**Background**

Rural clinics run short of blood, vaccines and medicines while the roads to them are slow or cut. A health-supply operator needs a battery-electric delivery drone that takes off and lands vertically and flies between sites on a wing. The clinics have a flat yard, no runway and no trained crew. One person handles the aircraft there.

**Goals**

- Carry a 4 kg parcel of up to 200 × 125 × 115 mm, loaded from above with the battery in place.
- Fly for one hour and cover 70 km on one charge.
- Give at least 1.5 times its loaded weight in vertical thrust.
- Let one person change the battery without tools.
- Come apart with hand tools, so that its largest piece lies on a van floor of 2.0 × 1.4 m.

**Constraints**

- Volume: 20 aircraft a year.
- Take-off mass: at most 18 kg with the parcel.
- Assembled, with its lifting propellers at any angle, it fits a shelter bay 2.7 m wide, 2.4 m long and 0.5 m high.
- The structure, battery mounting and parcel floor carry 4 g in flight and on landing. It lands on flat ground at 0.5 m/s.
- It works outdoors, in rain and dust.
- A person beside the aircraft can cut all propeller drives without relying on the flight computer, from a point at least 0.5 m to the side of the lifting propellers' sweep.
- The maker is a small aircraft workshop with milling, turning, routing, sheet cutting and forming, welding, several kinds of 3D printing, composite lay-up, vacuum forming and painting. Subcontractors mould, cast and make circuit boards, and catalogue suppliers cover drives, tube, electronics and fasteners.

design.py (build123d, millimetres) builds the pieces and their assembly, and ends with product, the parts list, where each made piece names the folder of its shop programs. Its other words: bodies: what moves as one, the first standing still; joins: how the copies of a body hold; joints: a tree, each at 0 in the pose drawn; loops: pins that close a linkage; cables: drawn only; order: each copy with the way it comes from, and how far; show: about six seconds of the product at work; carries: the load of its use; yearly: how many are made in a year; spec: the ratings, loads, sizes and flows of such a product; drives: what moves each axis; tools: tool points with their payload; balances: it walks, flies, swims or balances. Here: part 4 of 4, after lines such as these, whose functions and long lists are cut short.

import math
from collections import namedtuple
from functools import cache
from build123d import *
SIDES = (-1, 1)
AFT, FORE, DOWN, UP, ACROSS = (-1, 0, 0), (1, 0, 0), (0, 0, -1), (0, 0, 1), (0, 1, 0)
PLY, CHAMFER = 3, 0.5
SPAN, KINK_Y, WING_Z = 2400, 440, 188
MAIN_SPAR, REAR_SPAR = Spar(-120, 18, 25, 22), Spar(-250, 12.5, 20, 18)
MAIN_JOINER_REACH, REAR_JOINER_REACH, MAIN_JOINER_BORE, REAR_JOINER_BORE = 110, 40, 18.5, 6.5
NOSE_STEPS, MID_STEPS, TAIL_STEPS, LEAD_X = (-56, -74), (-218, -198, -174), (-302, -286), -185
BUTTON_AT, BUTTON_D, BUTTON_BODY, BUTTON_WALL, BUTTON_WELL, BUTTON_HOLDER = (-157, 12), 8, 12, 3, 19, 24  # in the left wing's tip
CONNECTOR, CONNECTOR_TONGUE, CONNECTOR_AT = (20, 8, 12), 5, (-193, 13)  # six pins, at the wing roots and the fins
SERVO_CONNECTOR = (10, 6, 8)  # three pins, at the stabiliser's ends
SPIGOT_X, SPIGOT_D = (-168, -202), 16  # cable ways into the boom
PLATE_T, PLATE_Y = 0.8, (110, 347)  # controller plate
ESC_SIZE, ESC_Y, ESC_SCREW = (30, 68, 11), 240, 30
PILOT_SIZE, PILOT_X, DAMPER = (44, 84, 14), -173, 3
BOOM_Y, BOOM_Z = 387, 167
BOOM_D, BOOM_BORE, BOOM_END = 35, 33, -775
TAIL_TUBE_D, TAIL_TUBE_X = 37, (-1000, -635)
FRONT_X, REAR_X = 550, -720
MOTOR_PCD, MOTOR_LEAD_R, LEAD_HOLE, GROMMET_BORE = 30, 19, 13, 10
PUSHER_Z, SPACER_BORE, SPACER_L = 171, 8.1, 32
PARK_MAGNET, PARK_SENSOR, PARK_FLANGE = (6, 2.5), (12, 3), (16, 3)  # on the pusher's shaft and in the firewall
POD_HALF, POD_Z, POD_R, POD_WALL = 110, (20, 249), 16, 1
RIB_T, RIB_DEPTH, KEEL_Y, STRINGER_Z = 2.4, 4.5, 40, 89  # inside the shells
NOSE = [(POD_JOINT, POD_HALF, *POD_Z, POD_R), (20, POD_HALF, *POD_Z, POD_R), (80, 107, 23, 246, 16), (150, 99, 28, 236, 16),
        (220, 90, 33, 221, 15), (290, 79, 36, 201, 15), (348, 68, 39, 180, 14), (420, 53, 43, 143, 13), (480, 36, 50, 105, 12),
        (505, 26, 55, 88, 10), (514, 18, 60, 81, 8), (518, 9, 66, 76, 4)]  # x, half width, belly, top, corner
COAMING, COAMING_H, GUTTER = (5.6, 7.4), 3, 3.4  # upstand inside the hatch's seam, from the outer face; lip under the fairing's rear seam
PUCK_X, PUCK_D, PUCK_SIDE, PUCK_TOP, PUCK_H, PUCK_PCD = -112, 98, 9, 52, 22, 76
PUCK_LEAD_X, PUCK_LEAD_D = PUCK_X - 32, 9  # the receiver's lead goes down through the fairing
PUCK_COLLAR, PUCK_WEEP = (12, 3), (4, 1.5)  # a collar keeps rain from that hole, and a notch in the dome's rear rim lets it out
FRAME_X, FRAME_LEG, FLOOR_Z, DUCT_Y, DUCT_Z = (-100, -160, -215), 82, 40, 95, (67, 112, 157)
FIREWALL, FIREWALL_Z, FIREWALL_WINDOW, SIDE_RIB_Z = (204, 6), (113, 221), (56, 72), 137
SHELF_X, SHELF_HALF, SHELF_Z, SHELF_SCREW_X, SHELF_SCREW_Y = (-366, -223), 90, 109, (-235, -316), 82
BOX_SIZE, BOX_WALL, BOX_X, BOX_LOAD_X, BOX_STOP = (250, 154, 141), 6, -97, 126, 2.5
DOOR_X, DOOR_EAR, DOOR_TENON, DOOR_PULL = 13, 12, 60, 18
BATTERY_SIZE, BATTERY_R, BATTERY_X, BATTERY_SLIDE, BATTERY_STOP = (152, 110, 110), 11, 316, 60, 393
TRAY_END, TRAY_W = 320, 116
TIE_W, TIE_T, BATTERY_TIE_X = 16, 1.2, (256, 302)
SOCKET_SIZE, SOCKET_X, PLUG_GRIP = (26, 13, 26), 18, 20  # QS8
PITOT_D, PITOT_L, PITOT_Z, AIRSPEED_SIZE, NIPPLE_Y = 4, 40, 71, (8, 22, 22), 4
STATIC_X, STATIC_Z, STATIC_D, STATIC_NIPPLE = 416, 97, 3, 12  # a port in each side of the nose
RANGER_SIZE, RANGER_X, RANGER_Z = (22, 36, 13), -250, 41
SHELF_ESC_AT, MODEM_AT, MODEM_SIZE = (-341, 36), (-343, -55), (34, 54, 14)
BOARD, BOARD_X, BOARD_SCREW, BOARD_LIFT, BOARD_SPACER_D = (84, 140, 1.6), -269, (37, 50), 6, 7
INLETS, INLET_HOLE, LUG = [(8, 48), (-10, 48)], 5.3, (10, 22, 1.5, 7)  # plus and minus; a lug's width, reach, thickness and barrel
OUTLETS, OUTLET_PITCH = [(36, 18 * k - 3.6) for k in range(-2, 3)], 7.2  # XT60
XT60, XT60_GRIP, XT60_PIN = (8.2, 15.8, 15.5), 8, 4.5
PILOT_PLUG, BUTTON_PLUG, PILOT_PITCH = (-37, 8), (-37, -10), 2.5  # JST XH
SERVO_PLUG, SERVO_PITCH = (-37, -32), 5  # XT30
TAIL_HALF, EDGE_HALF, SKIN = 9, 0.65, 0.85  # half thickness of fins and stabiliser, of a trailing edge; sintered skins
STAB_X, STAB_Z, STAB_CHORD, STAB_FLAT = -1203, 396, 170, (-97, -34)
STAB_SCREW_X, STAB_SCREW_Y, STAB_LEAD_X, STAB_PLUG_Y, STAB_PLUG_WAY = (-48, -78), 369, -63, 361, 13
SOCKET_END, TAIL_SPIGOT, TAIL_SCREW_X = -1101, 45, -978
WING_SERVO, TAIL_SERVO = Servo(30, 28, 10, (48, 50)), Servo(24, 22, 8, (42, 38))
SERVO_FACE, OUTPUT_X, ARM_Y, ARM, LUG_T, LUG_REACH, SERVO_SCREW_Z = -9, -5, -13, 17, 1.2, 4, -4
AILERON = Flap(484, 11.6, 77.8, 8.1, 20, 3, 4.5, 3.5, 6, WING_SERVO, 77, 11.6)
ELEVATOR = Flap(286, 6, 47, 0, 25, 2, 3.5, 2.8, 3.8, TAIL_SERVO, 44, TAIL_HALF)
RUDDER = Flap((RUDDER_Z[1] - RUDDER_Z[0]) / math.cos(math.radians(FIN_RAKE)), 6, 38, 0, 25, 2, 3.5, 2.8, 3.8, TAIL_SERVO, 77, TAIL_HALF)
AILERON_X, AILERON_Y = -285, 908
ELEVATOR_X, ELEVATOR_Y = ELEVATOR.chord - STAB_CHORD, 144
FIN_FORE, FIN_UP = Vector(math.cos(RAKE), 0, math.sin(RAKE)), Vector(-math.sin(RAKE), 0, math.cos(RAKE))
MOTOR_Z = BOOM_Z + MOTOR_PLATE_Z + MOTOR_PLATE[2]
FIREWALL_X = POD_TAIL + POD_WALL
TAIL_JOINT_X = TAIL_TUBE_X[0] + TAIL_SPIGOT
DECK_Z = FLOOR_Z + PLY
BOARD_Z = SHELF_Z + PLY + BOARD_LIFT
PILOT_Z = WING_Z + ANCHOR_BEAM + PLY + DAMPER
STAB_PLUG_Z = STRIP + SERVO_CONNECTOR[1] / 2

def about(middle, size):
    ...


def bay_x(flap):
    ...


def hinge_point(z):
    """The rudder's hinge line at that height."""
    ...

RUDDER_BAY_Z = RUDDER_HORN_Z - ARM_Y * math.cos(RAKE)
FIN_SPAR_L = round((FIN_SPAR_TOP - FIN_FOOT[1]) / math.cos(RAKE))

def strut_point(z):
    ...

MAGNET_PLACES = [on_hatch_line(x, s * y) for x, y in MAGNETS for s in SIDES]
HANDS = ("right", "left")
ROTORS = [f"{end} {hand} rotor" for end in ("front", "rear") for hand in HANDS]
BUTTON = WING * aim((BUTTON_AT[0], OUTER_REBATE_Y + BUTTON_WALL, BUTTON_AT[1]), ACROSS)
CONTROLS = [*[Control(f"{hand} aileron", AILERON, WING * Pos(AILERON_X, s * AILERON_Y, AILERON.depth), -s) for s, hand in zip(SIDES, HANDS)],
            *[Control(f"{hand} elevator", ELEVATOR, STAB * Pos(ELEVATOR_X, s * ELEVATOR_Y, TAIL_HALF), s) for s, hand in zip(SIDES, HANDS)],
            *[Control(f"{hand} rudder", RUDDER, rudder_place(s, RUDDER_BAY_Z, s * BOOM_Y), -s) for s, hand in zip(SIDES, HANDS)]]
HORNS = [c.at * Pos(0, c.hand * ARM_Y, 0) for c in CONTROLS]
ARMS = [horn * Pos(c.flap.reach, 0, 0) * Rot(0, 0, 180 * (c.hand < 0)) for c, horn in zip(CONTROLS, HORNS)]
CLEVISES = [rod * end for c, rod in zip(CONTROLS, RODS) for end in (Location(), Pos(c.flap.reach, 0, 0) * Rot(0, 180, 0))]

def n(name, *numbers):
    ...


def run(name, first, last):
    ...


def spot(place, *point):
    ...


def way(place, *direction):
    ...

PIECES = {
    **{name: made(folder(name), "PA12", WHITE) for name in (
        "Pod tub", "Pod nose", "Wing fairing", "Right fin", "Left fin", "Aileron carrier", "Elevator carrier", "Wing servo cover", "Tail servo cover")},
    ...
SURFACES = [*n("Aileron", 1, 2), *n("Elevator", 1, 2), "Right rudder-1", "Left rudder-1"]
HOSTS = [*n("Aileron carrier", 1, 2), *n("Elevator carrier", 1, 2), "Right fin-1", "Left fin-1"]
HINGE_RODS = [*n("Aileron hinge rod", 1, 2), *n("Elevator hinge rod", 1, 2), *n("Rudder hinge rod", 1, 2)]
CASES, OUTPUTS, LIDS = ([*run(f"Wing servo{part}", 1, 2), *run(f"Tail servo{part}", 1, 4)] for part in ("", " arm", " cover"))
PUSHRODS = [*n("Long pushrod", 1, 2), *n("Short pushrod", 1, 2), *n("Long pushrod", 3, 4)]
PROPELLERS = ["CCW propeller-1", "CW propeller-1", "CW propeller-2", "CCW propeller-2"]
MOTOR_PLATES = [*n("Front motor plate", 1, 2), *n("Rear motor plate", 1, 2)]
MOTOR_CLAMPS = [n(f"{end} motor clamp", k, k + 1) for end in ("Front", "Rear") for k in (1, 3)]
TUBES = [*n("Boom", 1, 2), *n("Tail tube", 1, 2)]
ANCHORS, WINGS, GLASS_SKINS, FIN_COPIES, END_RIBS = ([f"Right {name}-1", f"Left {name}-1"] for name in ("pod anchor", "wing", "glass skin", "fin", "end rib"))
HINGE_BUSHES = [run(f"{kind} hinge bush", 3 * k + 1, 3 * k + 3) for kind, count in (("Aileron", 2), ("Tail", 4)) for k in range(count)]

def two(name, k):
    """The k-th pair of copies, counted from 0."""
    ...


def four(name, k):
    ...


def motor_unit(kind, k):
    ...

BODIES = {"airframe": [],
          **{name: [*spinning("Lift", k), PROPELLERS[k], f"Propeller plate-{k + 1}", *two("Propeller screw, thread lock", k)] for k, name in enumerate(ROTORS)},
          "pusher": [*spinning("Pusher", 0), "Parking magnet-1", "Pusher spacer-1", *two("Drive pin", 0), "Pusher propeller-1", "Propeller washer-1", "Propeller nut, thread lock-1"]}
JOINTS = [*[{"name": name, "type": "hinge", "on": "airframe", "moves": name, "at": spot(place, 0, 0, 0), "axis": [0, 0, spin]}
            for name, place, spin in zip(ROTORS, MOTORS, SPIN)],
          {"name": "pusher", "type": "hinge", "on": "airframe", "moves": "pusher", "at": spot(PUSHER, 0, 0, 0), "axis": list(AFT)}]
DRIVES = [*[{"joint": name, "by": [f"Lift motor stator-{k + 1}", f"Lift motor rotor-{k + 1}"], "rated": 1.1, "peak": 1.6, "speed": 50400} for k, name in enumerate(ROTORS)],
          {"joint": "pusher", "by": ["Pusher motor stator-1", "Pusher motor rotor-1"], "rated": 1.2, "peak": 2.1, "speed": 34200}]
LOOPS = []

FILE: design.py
for k, c in enumerate(CONTROLS):
    arm, rod, axis = f"{c.name} servo", f"{c.name} pushrod", way(c.at, 0, 1, 0)
    BODIES |= {c.name: [SURFACES[k], HINGE_RODS[k], f"Control horn-{k + 1}"], arm: [OUTPUTS[k]],
               rod: [PUSHRODS[k], *two("Clevis", k), *two("Clevis pin, thread lock", k), *two("Clevis lock nut", k)]}
    JOINTS += [{"name": c.name, "type": "hinge", "on": "airframe", "moves": c.name, "at": spot(HORNS[k], 0, 0, 0), "axis": axis, "range": [-c.flap.swing, c.flap.swing]},
               {"name": arm, "type": "hinge", "on": "airframe", "moves": arm, "at": spot(ARMS[k], 0, 0, 0), "axis": axis},
               {"name": rod, "type": "hinge", "on": arm, "moves": rod, "at": spot(ARMS[k], 0, 0, -ARM), "axis": axis}]
    LOOPS.append({"between": [rod, c.name], "at": spot(HORNS[k], 0, 0, -ARM), "axis": axis})
    peak = 0.8 if c.flap is AILERON else 0.5
    DRIVES.append({"joint": c.name, "by": [CASES[k], OUTPUTS[k]], "rated": peak / 2, "peak": peak, "speed": 400})


def joined(how, host, *copies):
    return [[copy, host, how] for copy in copies]


# The straps' and the motors' screws take 1.5 N m, the pinch screws 0.5 N m, and the propeller nut 10 N m.
JOINS = [
    *joined("glue", "Pod tub-1", "Pod nose-1", "Firewall-1", "Rangefinder-1", *run("Pod frame", 1, 3), *n("Belly skid", 1, 2)),
    *joined("glue", "Cargo floor-1", "Pod nose-1", *run("Pod frame", 1, 3)),
    *joined("glue", "Pod nose-1", "Battery tray-1", "Main socket-1", "Airspeed sensor-1", "Pitot tube-1", *run("Hatch magnet", 1, 4)),
    *joined("glue", "Hatch-1", *run("Hatch magnet", 5, 8)),
    *[[f"Hatch magnet-{k + 4}", f"Hatch magnet-{k}", "magnet"] for k in range(1, 5)],
    *joined("press", "Pod tub-1", *run("Insert M5", 1, 4), *run("Insert M3", 13, 16)),
    *joined("press", "Pod nose-1", *n("Insert M3", 17, 18)),
    *joined("press", "Wing fairing-1", *n("Insert M3", 19, 20)),
    *joined("glue", "Wing fairing-1", "GNSS receiver-1", *n("Wing seal", 1, 2)),
    ["Parking magnet-1", "Pusher motor rotor-1", "glue"], *joined("glue", "Firewall-1", "Parking sensor-1", *four("Firewall sleeve", 0)),
    *joined("glue", "Pusher spacer-1", *two("Drive pin", 0)), ["Button holder-1", "Left wing-1", "glue"],
    *joined("glue", "Avionics shelf-1", "Telemetry modem-1"),
    *joined("press", "Main socket-1", "Battery plug-1"),
    *joined("solder", "Power board-1", *run("Outlet socket", 1, 5), *two("Terminal screw", 0)),
    *[[f"Outlet plug-{k}", f"Outlet socket-{k}", "press"] for k in range(1, 6)],
    *[join for panel in ("Cargo box floor-1", "Cargo box roof-1") for join in joined("glue", panel, *n("Cargo box side", 1, 2), "Cargo box end-1")],
    *joined("tie", "Cargo strap-1", "Cargo box door-1", "Cargo box roof-1", "Cargo box floor-1", "Cargo floor-1"),
    *[join for tie_copy in n("Battery strap", 1, 2) for join in joined("tie", tie_copy, "Battery-1", "Battery tray-1")],
    *joined("glue", "Centre wing-1", "Main spar-1", "Rear spar-1", "Front cover strip-1", "Rear cover strip-1", *n("Root rib", 1, 2), *ANCHORS, *n("Boom saddle", 1, 2)),
    *joined("glue", "Centre glass skin-1", "Centre wing-1", "Front cover strip-1", "Rear cover strip-1", *n("Root rib", 1, 2)),
    *joined("glue", "Stabiliser glass skin-1", "Stabiliser-1", "Stabiliser strip-1", *END_RIBS, *HOSTS[2:4]),
    *joined("glue", "Autopilot tray-1", *run("Autopilot damper", 1, 4)),
    *joined("glue", "Autopilot-1", *run("Autopilot damper", 1, 4)),
    *joined("glue", "Stabiliser-1", "Stabiliser spar-1", "Stabiliser strip-1", *END_RIBS, *HOSTS[2:4]),
    *joined("glue", "Stabiliser spar-1", *END_RIBS, *HOSTS[2:4]),
]
for k in range(2):
    i, saddle = k + 1, f"Boom saddle-{k + 1}"
    JOINS += [*joined("glue", "Main spar-1", ANCHORS[k], saddle, f"Root rib-{i}"), *joined("glue", "Rear spar-1", ANCHORS[k], saddle, f"Spar bush-{i}"),
              *joined("press", ANCHORS[k], *n("Insert M3", 4 * k + 1, 4 * k + 2, 2 * k + 9, 2 * k + 10)),
              *joined("press", saddle, *n("Insert M3", 4 * k + 3, 4 * k + 4), *run("Insert M4", 8 * k + 1, 8 * k + 8), f"Insert M4-{17 + k}"),
              *joined("glue", saddle, *two("Boom pin", k)),
              *joined("clamp", f"Boom-{i}", *four("Strap liner", k)),
              *[join for copy in (2 * k, 2 * k + 1) for join in joined("glue", f"Boom strap-{copy + 1}", *two("Strap liner", copy))],
              *joined("glue", f"Boom-{i}", f"Tail tube-{i}", f"Boom plug-{i}"),
              *joined("glue", WINGS[k], f"Outer main spar-{i}", f"Outer rear spar-{i}", f"Wing skin-{i}", f"Outer root rib-{i}", HOSTS[k]),
              *joined("glue", GLASS_SKINS[k], WINGS[k], f"Wing skin-{i}", HOSTS[k]),
              *joined("glue", f"Outer main spar-{i}", f"Main joiner-{i}", f"Outer root rib-{i}"),
              *joined("glue", f"Outer rear spar-{i}", f"Rear joiner-{i}", f"Outer root rib-{i}", HOSTS[k]),
              *joined("glue", FIN_COPIES[k], f"Fin spar-{i}", f"Fin pad-{i}"),
              [f"Tail plug-{i}", FIN_COPIES[k], "glue"], [f"Tail socket-{i}", f"Tail plug-{i}", "press"],
              [f"Servo socket-{i}", END_RIBS[k], "glue"], [f"Servo plug-{i}", f"Servo socket-{i}", "press"],
              [f"Lead socket-{i}", f"Root rib-{i}", "glue"], [f"Lead plug-{i}", f"Outer root rib-{i}", "glue"],
              *joined("press", FIN_COPIES[k], f"Insert M4-{19 + k}"),
              *joined("press", END_RIBS[k], *n("Insert M3", 21 + 2 * k, 22 + 2 * k))]
for k in range(4):
    JOINS += [*joined("clamp", TUBES[k], *MOTOR_CLAMPS[k]), *joined("glue", MOTOR_PLATES[k], *MOTOR_CLAMPS[k], *four("Motor sleeve", k)),
              [f"Mount dowel-{k + 1}", MOTOR_CLAMPS[k][k > 1], "glue"], *joined("press", TUBES[k], f"Grommet-{k + 1}")]
for k in range(6):
    JOINS += [*joined("glue", HOSTS[k], *HINGE_BUSHES[k]), *joined("glue", SURFACES[k], HINGE_RODS[k], f"Control horn-{k + 1}")]


# The order of assembly
def put(copies, source=None, travel=30, **more):
    step = {"put": [copies] if isinstance(copies, str) else list(copies), **more}
    return {**step, "from": list(source), "travel": travel} if source else step


def group(name, *steps):
    return {"group": name, "steps": list(steps)}


def drive_steps(k):
    """Servo, cover and pushrod of a control."""
    c, ends = CONTROLS[k], CLEVISES[2 * k:2 * k + 2]
    below, beside = way(c.at, 0, 0, -1), way(c.at, 0, c.hand, 0)
    return [put([CASES[k], OUTPUTS[k]], below), put(LIDS[k], below), put(two("Servo screw", k), below, 20),
            group(f"{c.name} pushrod", put(PUSHRODS[k]), *[put(copy, way(end, -1, 0, 0), 12) for name in ("Clevis lock nut", "Clevis") for copy, end in zip(two(name, k), ends)]),
            put(f"@{c.name} pushrod", below, 15), put(two("Clevis pin, thread lock", k), beside, 12)]


def hinge_group(k):
    return group(CONTROLS[k].name, put(HOSTS[k]), put(HINGE_BUSHES[k], ACROSS, 8), put(SURFACES[k], AFT),
                 put(HINGE_RODS[k], ACROSS, CONTROLS[k].flap.length + 5), put(f"Control horn-{k + 1}", DOWN))


def mount_group(k):
    return group(f"{ROTORS[k]} mount", put(MOTOR_PLATES[k]), put(four("Motor sleeve", k), UP, 10), put(motor_unit("Lift", k), UP), put(four("Motor washer", k), DOWN, 10),
                 put(four("Lift motor screw, thread lock", k), DOWN, 15), put(MOTOR_CLAMPS[k][0], AFT, 15), put(MOTOR_CLAMPS[k][1], FORE, 15))


def boom_steps(k):
    """A loose dowel through both clocks the tail tube on the boom while its glue sets."""
    hand, i = HANDS[k], k + 1
    straps = [group(f"strap {copy + 1}", put(f"Boom strap-{copy + 1}"), put(two("Strap liner", copy), UP)) for copy in (2 * k, 2 * k + 1)]
    return [mount_group(k), mount_group(k + 2),
            group(f"{hand} boom", put(f"Boom-{i}"), put(f"Tail tube-{i}", AFT, 150),
                  put(f"@{ROTORS[k + 2]} mount", FORE, 1400), put(f"@{ROTORS[k]} mount", FORE, 90), put(f"Boom plug-{i}", FORE, 15),
                  put(n("Mount dowel", i, i + 2), DOWN, 15), put([*two("Pinch screw, thread lock", k), *two("Pinch screw, thread lock", k + 2)], DOWN, 20),
                  *[put(f"Grommet-{copy}", path=[[0, 0, 4.7], [aside, 0, 0], [0, 60, 0]]) for copy, aside in ((i, -4.5), (i + 2, 4.5))]),
            put(f"@{hand} boom", DOWN, 60), *straps, *[put("@" + strap["group"], DOWN) for strap in straps], put(run("Strap screw, thread lock", 8 * k + 1, 8 * k + 8), DOWN, 15)]


def outer_wing_steps(k):
    """The main joiner is waxed and locked in the centre wing first, and the outer wing bonded onto it there, so that the lock screw always finds its hole."""
    hand, i, outward, inward = HANDS[k], k + 1, (0, SIDES[k], 0), (0, -SIDES[k], 0)
    return [hinge_group(k),
            group(f"{hand} rear spar", put(f"Outer rear spar-{i}"), put(f"@{hand} aileron", outward, 70)),
            group(f"{hand} wing", put(WINGS[k]), put(f"@{hand} rear spar", DOWN, 50), put(f"Outer main spar-{i}", DOWN, 40), *[put("@button", DOWN)] * k,
                  put(f"Wing skin-{i}", DOWN, 10), put(f"Outer root rib-{i}", inward, 10), put(GLASS_SKINS[k], in_place="wound"), put(f"Lead plug-{i}", inward, 15),
                  put(f"Rear joiner-{i}", inward, REAR_JOINER_REACH + 10), *drive_steps(k)),
            put(f"Main joiner-{i}", outward, MAIN_JOINER_REACH + 10), put(f"Wing lock screw, thread lock-{i}", DOWN, 20), put(f"@{hand} wing", outward, MAIN_JOINER_REACH + 10)]


def fin_steps(k):
    """The tail's socket hangs out of the tube on its lead, and is latched on by hand before the fin goes in."""
    hand, i, below = HANDS[k], k + 1, [round(-v, 5) for v in FIN_UP]
    return [group(f"{hand} fin", put(FIN_COPIES[k]), put(f"Insert M4-{19 + k}", DOWN, 10), put(f"Fin spar-{i}", below, FIN_SPAR_L + 10), put(HINGE_BUSHES[k + 4], below, 8),
                  put(SURFACES[k + 4], path=[[round(-6.3 * v, 3) for v in FIN_FORE], [0, 30 * SIDES[k], 0]]), put(HINGE_RODS[k + 4], below, 345), put(f"Fin pad-{i}", DOWN, 10),
                  put(f"Tail plug-{i}", FORE, 15), put(f"Tail socket-{i}", FORE, 15), put(f"Control horn-{k + 5}", (0, -SIDES[k], 0)), *drive_steps(k + 4)),
            put(f"@{hand} fin", AFT, TAIL_SPIGOT + CONNECTOR[2] + 10), put(f"Fin screw, thread lock-{i}", DOWN, 15)]


def anchor_groups(k):
    return [group(f"{HANDS[k]} anchor", put(ANCHORS[k]), put(n("Insert M3", 4 * k + 1, 4 * k + 2), DOWN, 10), put(n("Insert M3", 2 * k + 9, 2 * k + 10), UP, 10)),
            group(f"{HANDS[k]} saddle", put(f"Boom saddle-{k + 1}"),
                  put([*n("Insert M3", 4 * k + 3, 4 * k + 4), *run("Insert M4", 8 * k + 1, 8 * k + 8), f"Insert M4-{17 + k}", *two("Boom pin", k)], DOWN, 25)),
            group(f"{HANDS[k]} controllers", put(f"Controller plate-{k + 1}"), put(two("Speed controller", k), UP), put(four("Plate screw, thread lock", k + 2), DOWN, 10))]


ORDER = [
    put("Pod tub-1"), put([*run("Insert M5", 1, 4), *run("Insert M3", 13, 16)], UP, 20),
    group("firewall", put("Firewall-1"), put(four("Firewall sleeve", 0), FORE, 10)), put("@firewall", path=[[14, 0, 0], [0, 0, 150]]), put(run("Pod frame", 1, 3), UP, 180),
    put("Rangefinder-1", UP, 220),
    put("Pod nose-1", FORE, 30), put(n("Insert M3", 17, 18), UP, 15), put(n("Belly skid", 1, 2), DOWN, 10),
    *[put(f"Hatch magnet-{k + 1}", way(place, 0, 0, 1), 10) for k, place in enumerate(MAGNET_PLACES)],
    put("Cargo floor-1", UP, 220), put("Battery tray-1", UP, 220), put("Airspeed sensor-1", path=[[0, 0, 40], [-120, 0, 0], [0, 0, 130]]), put("Pitot tube-1", FORE, PITOT_L + 5),
    put("Main socket-1", path=[[16, 0, 0], [0, -30, 0], [0, 0, 100]]),
    group("board", put("Power board-1"), put(run("Outlet socket", 1, 5), UP, 10), put(two("Terminal screw", 0), DOWN, 15)),
    group("avionics", put("Avionics shelf-1"), put("Speed controller-5", UP), put(n("Panel screw, thread lock", 15, 16), DOWN, 12), put("Telemetry modem-1", UP),
          put(run("Board spacer", 1, 4), UP, 10), put("@board", UP, 10), put(run("Board screw", 1, 4), UP, 20), put(run("Board nut", 1, 4), DOWN, 10)),
    put("@avionics", path=[[0, 0, 5], [5, 0, 0], [0, 0, 150]]), put(run("Panel screw, thread lock", 5, 8), UP, 15), put(run("Outlet plug", 1, 5), UP, 15),
    put(two("Cable lug", 0), UP, 15), put(two("Terminal nut", 0), UP, 15),
    group("pusher motor", put(motor_unit("Pusher", 0)), put("Parking magnet-1", FORE, 10)),
    put("@pusher motor", AFT), put("Parking sensor-1", FORE, 10), put(four("Motor washer", 4), FORE, 10), put(run("Pusher motor screw, thread lock", 1, 4), FORE, 500),
    *anchor_groups(0), *anchor_groups(1),
    group("centre wing", put("Main spar-1"), put("@right anchor", (0, -1, 0), 380), put("@left anchor", ACROSS, 380),
          put("@right saddle", (0, -1, 0), 120), put("@left saddle", ACROSS, 120), put("Rear spar-1", ACROSS, 2 * KINK_Y + 10), put("Centre wing-1", UP, 50),
          put("Spar bush-1", (0, -1, 0), 40), put("Spar bush-2", ACROSS, 40),
          put("Root rib-1", (0, -1, 0), 10), put("Root rib-2", ACROSS, 10), put("Lead socket-1", (0, -1, 0), 15), put("Lead socket-2", ACROSS, 15),
          put(["Front cover strip-1", "Rear cover strip-1"], DOWN, 30), put("Centre glass skin-1", in_place="wound"),
          put("@right controllers", DOWN), put("@left controllers", DOWN), put(run("Plate screw, thread lock", 1, 8), DOWN, 10),
          put("Autopilot tray-1", UP, 60), put(run("Panel screw, thread lock", 1, 4), UP, 15), put(run("Autopilot damper", 1, 4), UP, 50), put("Autopilot-1", UP, 50)),
    put("@centre wing", UP, 100), put(run("Wing bolt washer", 1, 4), UP, 45), put(run("Wing bolt, thread lock", 1, 4), UP, 60),
    group("button", put("Button holder-1"), put("Arming button-1", (0, -1, 0), 15), put("Button nut-1", ACROSS, 12)),
    *boom_steps(0), *boom_steps(1), *outer_wing_steps(0), *outer_wing_steps(1), *fin_steps(0), *fin_steps(1),
    hinge_group(2), hinge_group(3), *[group(f"{hand} end rib", put(END_RIBS[k]), put(f"Servo socket-{k + 1}", UP)) for k, hand in enumerate(HANDS)],
    group("stabiliser", put("Stabiliser spar-1"), put("@right elevator", (0, -1, 0), 260), put("@left elevator", ACROSS, 260), put("Stabiliser-1", UP),
          put("@right end rib", (0, -1, 0), 40), put("@left end rib", ACROSS, 40), put(run("Insert M3", 21, 24), DOWN, 10), put("Stabiliser strip-1", DOWN, 10),
          put("Stabiliser glass skin-1", in_place="wound"), *drive_steps(2), *drive_steps(3), put("Servo plug-1", (0, -1, 0)), put("Servo plug-2", ACROSS)),
    put("@stabiliser", UP, 50), put(run("Panel screw, thread lock", 11, 14), DOWN, 15),
    group("fairing", put("Wing fairing-1"), put(n("Insert M3", 19, 20), AFT, 10), put("GNSS receiver-1", UP), put("Antenna dome-1", UP),
          put(run("Dome screw", 1, 3), DOWN, 15), put(n("Wing seal", 1, 2), DOWN, 60)),
    put("@fairing", path=[[GUTTER + 1, 0, 2], [0, 0, 70]]), put(n("Panel screw, thread lock", 9, 10), UP, 15), put(n("Fairing screw, thread lock", 1, 2), AFT, 20),
    put(PROPELLERS, UP, 15), put(four("Propeller plate", 0), UP, 10), put(run("Propeller screw, thread lock", 1, 8), UP, 20),
    group("spacer", put("Pusher spacer-1"), put("Drive pin-1", FORE, 10), put("Drive pin-2", AFT, 10)),
    put("@spacer", AFT, 60), put("Pusher propeller-1", AFT, 25), put("Propeller washer-1", AFT, 15), put("Propeller nut, thread lock-1", AFT, 10),
    group("cargo box", put("Cargo box floor-1"), put(n("Cargo box side", 1, 2), UP), put("Cargo box end-1", UP, 140), put("Cargo box roof-1", UP)),
    put("@cargo box", path=[[0, 0, BOX_STOP + 0.5], [BOX_LOAD_X - BOX_X, 0, 0], [0, 0, 230]]),
    put("Battery-1", path=[[-BATTERY_SLIDE, 0, 0], [0, 0, 220]]), put(n("Battery strap", 1, 2), in_place="tied"), put("Battery plug-1", path=[[10, 0, 0], [0, -30, 0], [0, 0, 100]]),
    put("Cargo box door-1", UP, 220), put("Cargo strap-1", in_place="tied"),
    group("hatch", put("Hatch-1"), *[put(f"Hatch magnet-{k + 5}", way(place, 0, 0, -1), 10) for k, place in enumerate(MAGNET_PLACES)]),
    put("@hatch", UP, 60),
]

# ---------------------------------------------------------------- wiring
# Main rail: the battery, 43.2 V (50.4 V full), with its 150 A fuse, runs through the 150 A QS8-S plug and two 8 AWG leads to the power board.
#   The leads end in ring lugs, which pass the frames' ducts and are bolted to the studs J1 (plus) and J10 (minus).
#   Hover at 16 kg takes 54 A; all five motors at their peak take 196 A, for seconds. Pulling the plug, under the hatch, cuts everything.
#   J2 to J6 (XT60, each behind a 50 A fuse, 14 AWG pairs) feed five 60 A speed controllers: right rear, right front, pusher, left front, left rear.
#   Each drives its motor through a sleeve of three 14 AWG phase leads, senses its position from them, and brakes it electrically.
#   A lift motor gives 39 N at 6400 rpm, and 70 N at 8400 rpm and 35 A (41 A on a full battery).
#   The pusher gives 17 N in cruise at 4950 rpm, and 84 N at most, standing, at 2.1 N m and 31 A.
#   Its controller also feeds and reads the parking sensor, on a lead of its own, and holds the blades level whenever the aircraft is near the ground.
# Stop: four MOSFETs, Q3 to Q6, lie in the common return of J2 to J6. The arming button, in the left wing's tip and 580 clear of the nearest blade,
#   reaches J9 by a three-core lead. Latched in, it shorts their gates and cuts all five drives, whatever the autopilot does.
#   Let out, its other contact tells the autopilot, which won't arm without it. A lead that breaks in flight leaves the drives on.
# 5 V rail: U1, 5 A, J7 and a seven-core lead with the current, voltage and button signals to the autopilot. It feeds the GNSS receiver,
#   the modem, the rangefinder and the airspeed sensor, each on a lead of its own. In flight the radio's kill command stops the motors.
# 7.4 V rail: U2, 5 A, J8 (XT30) to the autopilot's servo rail, and from there a three-core lead to each of the six servos (3 A together at rated torque),
#   through the self-mating plugs at the wing roots, and latching ones with 100 of slack at the fins' spigots and the stabiliser's ends.
# Throttle: a signal lead from the autopilot to each speed controller's opto-isolated input.
RED, DARK, SLEEVED, SIGNAL = "red rubber", "black rubber", "#303034 rubber", "#d07020 rubber"
MAIN_D, BRANCH_D, PHASE_D, SIGNAL_D = 6.5, 3.5, 7.6, 2
BOARD_TOP, PLUG_TOP = BOARD_Z + BOARD[2], BOARD_Z + BOARD[2] + XT60[2] + XT60_GRIP
OUTLET_X, DROP_X, PILOT_REAR, PILOT_SIDE = BOARD_X + OUTLETS[0][0], -226, PILOT_X - PILOT_SIZE[0] / 2, PILOT_SIZE[1] / 2
ESC_Z, ESC_IN, ESC_OUT = WING_Z + PLATE_T + ESC_SIZE[2] / 2, ESC_Y - ESC_SIZE[1] / 2, ESC_Y + ESC_SIZE[1] / 2
LOW_LANE, HIGH_LANE, BOOM_LANE = WING_Z + 15, WING_Z + 20, BOOM_Z - 8
SHELF_ESC_Z, (SHELF_ESC_IN, SHELF_ESC_OUT) = SHELF_Z + PLY + ESC_SIZE[2] / 2, about(SHELF_ESC_AT[1], ESC_SIZE[1])


def lead(d, colour, *points, side=1):
    """A cable from the first point to the last; it rounds each corner between at a little over three diameters."""
    points = [Vector(x, side * y, z) for x, y, z in points]
    ways = [(b - a).normalized() for a, b in zip(points, points[1:])]
    through = [(points[0], ways[0])]
    for corner, before, after in zip(points[1:], ways, ways[1:]):
        turn = math.radians(before.get_angle(after))
        radius = 3.3 * d
        reach = radius * math.tan(turn / 2)
        middle = corner + (after - before).normalized() * radius * (1 / math.cos(turn / 2) - 1)
        arc = [(corner - before * reach, before), (middle, (before + after).normalized()), (corner + after * reach, after)]
        through += arc if turn > 1 else arc[::2] if turn > 0.1 else arc[1:2]
    through.append((points[-1], ways[-1]))
    return {"d": d, "finish": colour, "through": [["airframe", [round(v, 2) for v in p], [round(v, 4) for v in w]] for p, w in through]}


def three_cores(*points, side):
    """A servo's or the button's lead: three cores side by side."""
    for k, colour in enumerate((DARK, RED, SIGNAL), -1):
        core, aside = lead(SIGNAL_D, colour, *points, side=side), Vector(1, side, 1) * 0.75 * k
        yield {**core, "d": 1, "through": [[body, [round(v, 2) for v in Vector(p) + aside - Vector(w) * aside.dot(Vector(w))], w] for body, p, w in core["through"]]}


def battery_leads(colour, pole, inlet):
    """Battery to plug, along the wall beside the cargo's well; and socket through the frames' ducts to a lug on the board."""
    z, rear_z, lug_z = DUCT_Z[1] + MAIN_D * pole, DUCT_Z[1] + 4 + 5 * pole, BOARD_TOP + (LUG[2] + LUG[3]) / 2
    x, side, plug_end, lug_x = BATTERY_TIE_X[0] + TIE_W, BATTERY_SIZE[1] / 2, SOCKET_X + 2 + SOCKET_SIZE[0] + PLUG_GRIP, BOARD_X + inlet[0]
    return [lead(MAIN_D, colour, (x, side, z), (x - 8, side + 19, z), (plug_end + 40, DUCT_Y, z), (plug_end, DUCT_Y, z)),
            lead(MAIN_D, colour, (SOCKET_X + 2, DUCT_Y, z), (-150, DUCT_Y, z), (-195, DUCT_Y, rear_z), (-220, DUCT_Y, rear_z),
                 (lug_x, DUCT_Y + 4 - 4 * pole, lug_z), (lug_x, inlet[1] + LUG[1], lug_z))]


def boom_leads(s):
    """Supply, throttle and phases of one side's two lift motors."""
    for esc_x, outlet, motor_x, throttle_x in ((SPIGOT_X[0], OUTLETS[2 + s], FRONT_X - MOTOR_LEAD_R, -159), (SPIGOT_X[1], OUTLETS[2 + 2 * s], REAR_X + MOTOR_LEAD_R, -192)):
        for colour, y, x in ((DARK, outlet[1], esc_x - 6), (RED, outlet[1] + OUTLET_PITCH, esc_x)):
            z = WING_Z + 30 - abs(y) / 2
            yield lead(BRANCH_D, colour, (OUTLET_X, s * y, PLUG_TOP), (OUTLET_X, s * y, z), (OUTLET_X, 62, z), (x, 130, z), (x, 160, z), (x, 190, ESC_Z), (x, ESC_IN, ESC_Z), side=s)
        yield lead(SIGNAL_D, SIGNAL, *[(throttle_x, y, z) for y, z in ((PILOT_SIDE, LOW_LANE), (160, LOW_LANE), (190, ESC_Z), (ESC_IN, ESC_Z))], side=s)
        yield lead(PHASE_D, SLEEVED, (esc_x, ESC_OUT, ESC_Z), (esc_x, 290, ESC_Z), (esc_x, 335, HIGH_LANE + 2), (esc_x, BOOM_Y, HIGH_LANE + 2),
                   (esc_x, BOOM_Y, BOOM_LANE), (motor_x, BOOM_Y, BOOM_LANE), (motor_x, BOOM_Y, MOTOR_Z), side=s)

def servo_leads(s):
    """Over the speed controllers to the wing root's socket, and down the boom to the fin's; from the plugs on to the servos."""
    out_of_bay = lambda x: [(x, PILOT_SIDE, LOW_LANE), (x, 160, LOW_LANE), (x, 195, HIGH_LANE)]
    x, z = CONNECTOR_AT[0], WING_Z + CONNECTOR_AT[1]
    yield from three_cores(*out_of_bay(LEAD_X + 4), (LEAD_X + 4, BOOM_Y, HIGH_LANE), (x, KINK_Y - 22, z), (x, KINK_Y - CONNECTOR[2], z), side=s)
    servo_x, servo_z = AILERON_X + bay_x(AILERON), WING_Z + AILERON.depth
    yield from three_cores((x, KINK_Y + CONNECTOR[2], z), (x, 490, z), (servo_x, 560, servo_z), (servo_x, AILERON_Y - SERVO_FACE - WING_SERVO.high, servo_z), side=s)
    x = SPIGOT_X[1] + 5.1
    for k, lane_x in ((-1, LEAD_X - 3.5), (1, LEAD_X)):
        y, pin_y = BOOM_Y + 1.6 * k, BOOM_Y + 5 * k
        yield from three_cores(*out_of_bay(lane_x), (lane_x, y - 25, HIGH_LANE), (x, y, HIGH_LANE), (x, y, BOOM_Z + 10), (x - 7, BOOM_Y + 9 * k, BOOM_Z),
                               (BOOM_END, BOOM_Y + 9 * k, BOOM_Z), (TAIL_JOINT_X + 50, pin_y, BOOM_Z), (TAIL_JOINT_X + CONNECTOR[2], pin_y, BOOM_Z), side=s)

    def into_fin(k):
        return [(TAIL_JOINT_X - CONNECTOR[2], BOOM_Y + 5 * k, BOOM_Z), (TAIL_TUBE_X[0], BOOM_Y + 2.5 * k, BOOM_Z)]

    bay = hinge_point(RUDDER_BAY_Z) + FIN_FORE * bay_x(RUDDER) + Vector(0, BOOM_Y, 0)
    over_bay = [bay + FIN_FORE * fore + FIN_UP * up for fore, up in ((28, 36), (0, 36), (0, SERVO_FACE + TAIL_SERVO.high))]
    yield from three_cores(*into_fin(-1), *[(SOCKET_END - 6, BOOM_Y - 2.5, BOOM_Z + up) for up in (0, 22)], *over_bay, side=s)
    x, hole_x, z, servo_z = STAB_X + ELEVATOR_X + bay_x(ELEVATOR), STAB_X + STAB_LEAD_X, STAB_Z + STAB_PLUG_Z, STAB_Z + TAIL_HALF - 1
    yield from three_cores(*into_fin(1), *[strut_point(height) + Vector(0, BOOM_Y + 2.5, 0) for height in (BOOM_Z, z)],
                           (hole_x, BOOM_Y + 2.5, z), (hole_x, STAB_PLUG_Y + SERVO_CONNECTOR[2], z), side=s)
    yield from three_cores((hole_x, STAB_PLUG_Y - SERVO_CONNECTOR[2], z), (hole_x, 230, z), (x, 190, servo_z), (x, ELEVATOR_Y + SERVO_FACE + TAIL_SERVO.high, servo_z), side=s)


def button_leads():
    """From the board up into the wing, beside the left aileron's lead to the root's socket, and from the plug on to the tip."""
    x, y, under, over = BOARD_X + BUTTON_PLUG[0], BUTTON_PLUG[1] + PILOT_PITCH, WING_Z - 18, LOW_LANE - 3
    lane_x, pin_x, pin_z, (tip_x, tip_y, tip_z) = LEAD_X + 7.5, CONNECTOR_AT[0] + 6, WING_Z + CONNECTOR_AT[1], BUTTON.position
    yield from three_cores((x, y, BOARD_TOP), (x, y, under), (DROP_X, 50, under), (DROP_X, 50, over), (lane_x, 50, over), (lane_x, 160, over), (lane_x, 195, HIGH_LANE),
                           (lane_x, BOOM_Y, HIGH_LANE), (pin_x, KINK_Y - 22, pin_z), (pin_x, KINK_Y - CONNECTOR[2], pin_z), side=1)
    yield from three_cores((pin_x, KINK_Y + CONNECTOR[2], pin_z), (pin_x, 770, pin_z), (tip_x, 840, tip_z), (tip_x, tip_y - BUTTON_WALL - BUTTON_BODY, tip_z), side=1)


def from_autopilot(d, colour, y, z, *points):
    """Out of the autopilot's rear face, and down behind the cargo box to that height."""
    return lead(d, colour, (PILOT_REAR, y, HIGH_LANE), (DROP_X, y, HIGH_LANE), (DROP_X, y, z), *points)


def down_to(x, y, top, bottom):
    return (x, y, top), (x, y, bottom)


def pod_leads():
    esc_x, sensor_x, sensor_z = SHELF_ESC_AT[0], BATTERY_STOP + RIB_T + AIRSPEED_SIZE[0] / 2, PITOT_Z - 5
    high, low, nipple_x = WING_Z - 5, WING_Z - 11, sensor_x + AIRSPEED_SIZE[0] / 2 + 5
    into_esc = lambda x, y, top: [*down_to(x, y, top, SHELF_ESC_Z), (x, SHELF_ESC_IN, SHELF_ESC_Z)]
    for colour, y, x, z in ((DARK, OUTLETS[2][1], esc_x + 1, PLUG_TOP + 19), (RED, OUTLETS[2][1] + OUTLET_PITCH, esc_x + 8, PLUG_TOP + 14)):
        yield lead(BRANCH_D, colour, (OUTLET_X, y, PLUG_TOP), (OUTLET_X, y, z), *into_esc(x, -14, z))
    yield lead(PHASE_D, SLEEVED, (esc_x, SHELF_ESC_OUT, SHELF_ESC_Z), (esc_x, 98, SHELF_ESC_Z), (esc_x, 98, PUSHER_Z), (esc_x, -MOTOR_LEAD_R, PUSHER_Z), (FIREWALL_X, -MOTOR_LEAD_R, PUSHER_Z))
    x = esc_x - 12
    yield lead(SIGNAL_D, SIGNAL, (x, SHELF_ESC_OUT, SHELF_ESC_Z), (x, 90, SHELF_ESC_Z), (x, 90, PUSHER_Z), (x, 0, PUSHER_Z), (FIREWALL_X + FIREWALL[1] + PARK_FLANGE[1], 0, PUSHER_Z))
    yield from_autopilot(SIGNAL_D, SIGNAL, 27, high, *into_esc(esc_x - 8, -8, high))
    yield from_autopilot(3, SLEEVED, 9, low, *down_to(BOARD_X + PILOT_PLUG[0], PILOT_PLUG[1] + 3 * PILOT_PITCH, low, BOARD_TOP))
    for colour, y, pin in ((DARK, -28.2, 0), (RED, -25.8, SERVO_PITCH)):
        yield from_autopilot(SIGNAL_D, colour, y, low, *down_to(BOARD_X + SERVO_PLUG[0], SERVO_PLUG[1] + pin, low, BOARD_TOP))
    yield from_autopilot(2.5, SLEEVED, -9, high, *down_to(MODEM_AT[0] + 8, MODEM_AT[1] + 10, high, SHELF_Z + PLY + MODEM_SIZE[2]))
    yield from_autopilot(SIGNAL_D, SLEEVED, -37, high - 2, (DROP_X, -60, high - 2), *down_to(BOARD_X + 12, -BOARD[1] / 2 - 4, high - 2, SHELF_Z - 32),
                         *down_to(RANGER_X, 0, SHELF_Z - 32, RANGER_Z + RANGER_SIZE[2]))
    z, side, top = DUCT_Z[1], -BATTERY_SIZE[1] / 2, DECK_Z + BATTERY_SIZE[2]
    past_battery = [(TRAY_END, side - 7, z), (BATTERY_STOP - 38, side - 3, top - BATTERY_R), (BATTERY_STOP - 18, side + 1.5, top - 1.5), (sensor_x, side + 2, top - 2.5)]
    yield from_autopilot(SIGNAL_D, SLEEVED, -33, low - 8, *down_to(DROP_X, -DUCT_Y, low - 8, z), (100, -DUCT_Y, z), *past_battery,
                         *down_to(sensor_x, 0, z, sensor_z + AIRSPEED_SIZE[2] / 2))
    over_collar = POD_Z[1] + PUCK_COLLAR[1] + 3
    yield lead(2.5, SLEEVED, (PUCK_X - 23, 0, over_collar), *down_to(PUCK_LEAD_X - 1, 0, over_collar, POD_Z[1] - 12), *down_to(PILOT_X + 14, 30, POD_Z[1] - 18, PILOT_Z + PILOT_SIZE[2]))
    # Hoses from the pitot tube and from the static ports
    yield lead(PITOT_D, "white rubber", (NOSE[-1][0] - PITOT_L, 0, PITOT_Z), (460, 0, PITOT_Z), (435, -NIPPLE_Y, sensor_z), (nipple_x, -NIPPLE_Y, sensor_z))
    x = STATIC_X + STATIC_NIPPLE
    yield lead(PITOT_D, "white rubber", (x, NIPPLE_Y, STATIC_Z), *down_to(x + 16, NIPPLE_Y, STATIC_Z, sensor_z), (nipple_x, NIPPLE_Y, sensor_z))


CABLES = [*battery_leads(RED, 1, INLETS[0]), *battery_leads(DARK, -1, INLETS[1]), *button_leads(),
          *[cable for s in SIDES for cable in (*boom_leads(s), *servo_leads(s))], *pod_leads()]

product = {
    "name": "VTOL fixed-wing delivery drone",
    "yearly": 20,
    "pieces": PIECES, "bodies": BODIES, "joins": JOINS, "joints": JOINTS, "loops": LOOPS, "drives": DRIVES, "order": ORDER, "cables": CABLES,
    "balances": True,
    "tools": [{"on": "Cargo box floor-1", "at": [(BOX_X - BOX_SIZE[0] / 2 + DOOR_X) / 2, 0, DECK_Z + BOX_WALL], "payload_kg": 4}],
    "carries": [{"on": ["Cargo floor-1"], "newtons": 40}],
    "show": [{"move": {name: 1080 for name in ROTORS}, "seconds": 1.5, "steady": True},
             {"move": {**{name: 2250 for name in ROTORS}, "pusher": 720}, "seconds": 1.5, "steady": True},
             {"move": {"pusher": 1440, "right aileron": 20, "left aileron": -20, "right rudder": 25, "left rudder": -25}, "seconds": 1, "steady": True},
             {"move": {"pusher": 2160, "right aileron": -20, "left aileron": 20, "right rudder": -25, "left rudder": 25, "right elevator": 25, "left elevator": 25}, "seconds": 1, "steady": True},
             {"move": {"pusher": 2880, "right aileron": 0, "left aileron": 0, "right rudder": 0, "left rudder": 0, "right elevator": -25, "left elevator": -25}, "seconds": 1, "steady": True},
             {"move": {**{name: 2880 for name in ROTORS}, "pusher": 3240, "right elevator": 0, "left elevator": 0}, "seconds": 1, "steady": True}],
    "spec": {"grams": 10500, "size": [None, SPAN, None], "volts": 43.2, "watts": 650, "run_hours": 1, "use": "outdoor, vehicle", "rpm": 6400,
             # A front rotor's and the pusher's full thrust; at 4 g battery, cargo, an outer wing's lift and the tail's load.
             # The boom, strapped under both spars, carries the rotor's moment.
             "loads": [{"on": MOTOR_PLATES[0], "newtons": 70, "way": list(UP)}, {"on": "Firewall-1", "newtons": 84, "way": list(FORE)},
                       {"on": "Battery-1", "newtons": 141, "way": list(DOWN)}, {"on": "Cargo floor-1", "newtons": 157, "way": list(DOWN)},
                       {"on": "Outer main spar-2", "newtons": 190, "way": list(UP), "at": [MAIN_SPAR.x, 790, WING_Z + MAIN_SPAR.z]},
                       {"on": "Stabiliser spar-1", "newtons": 30, "way": list(DOWN)}]},
}
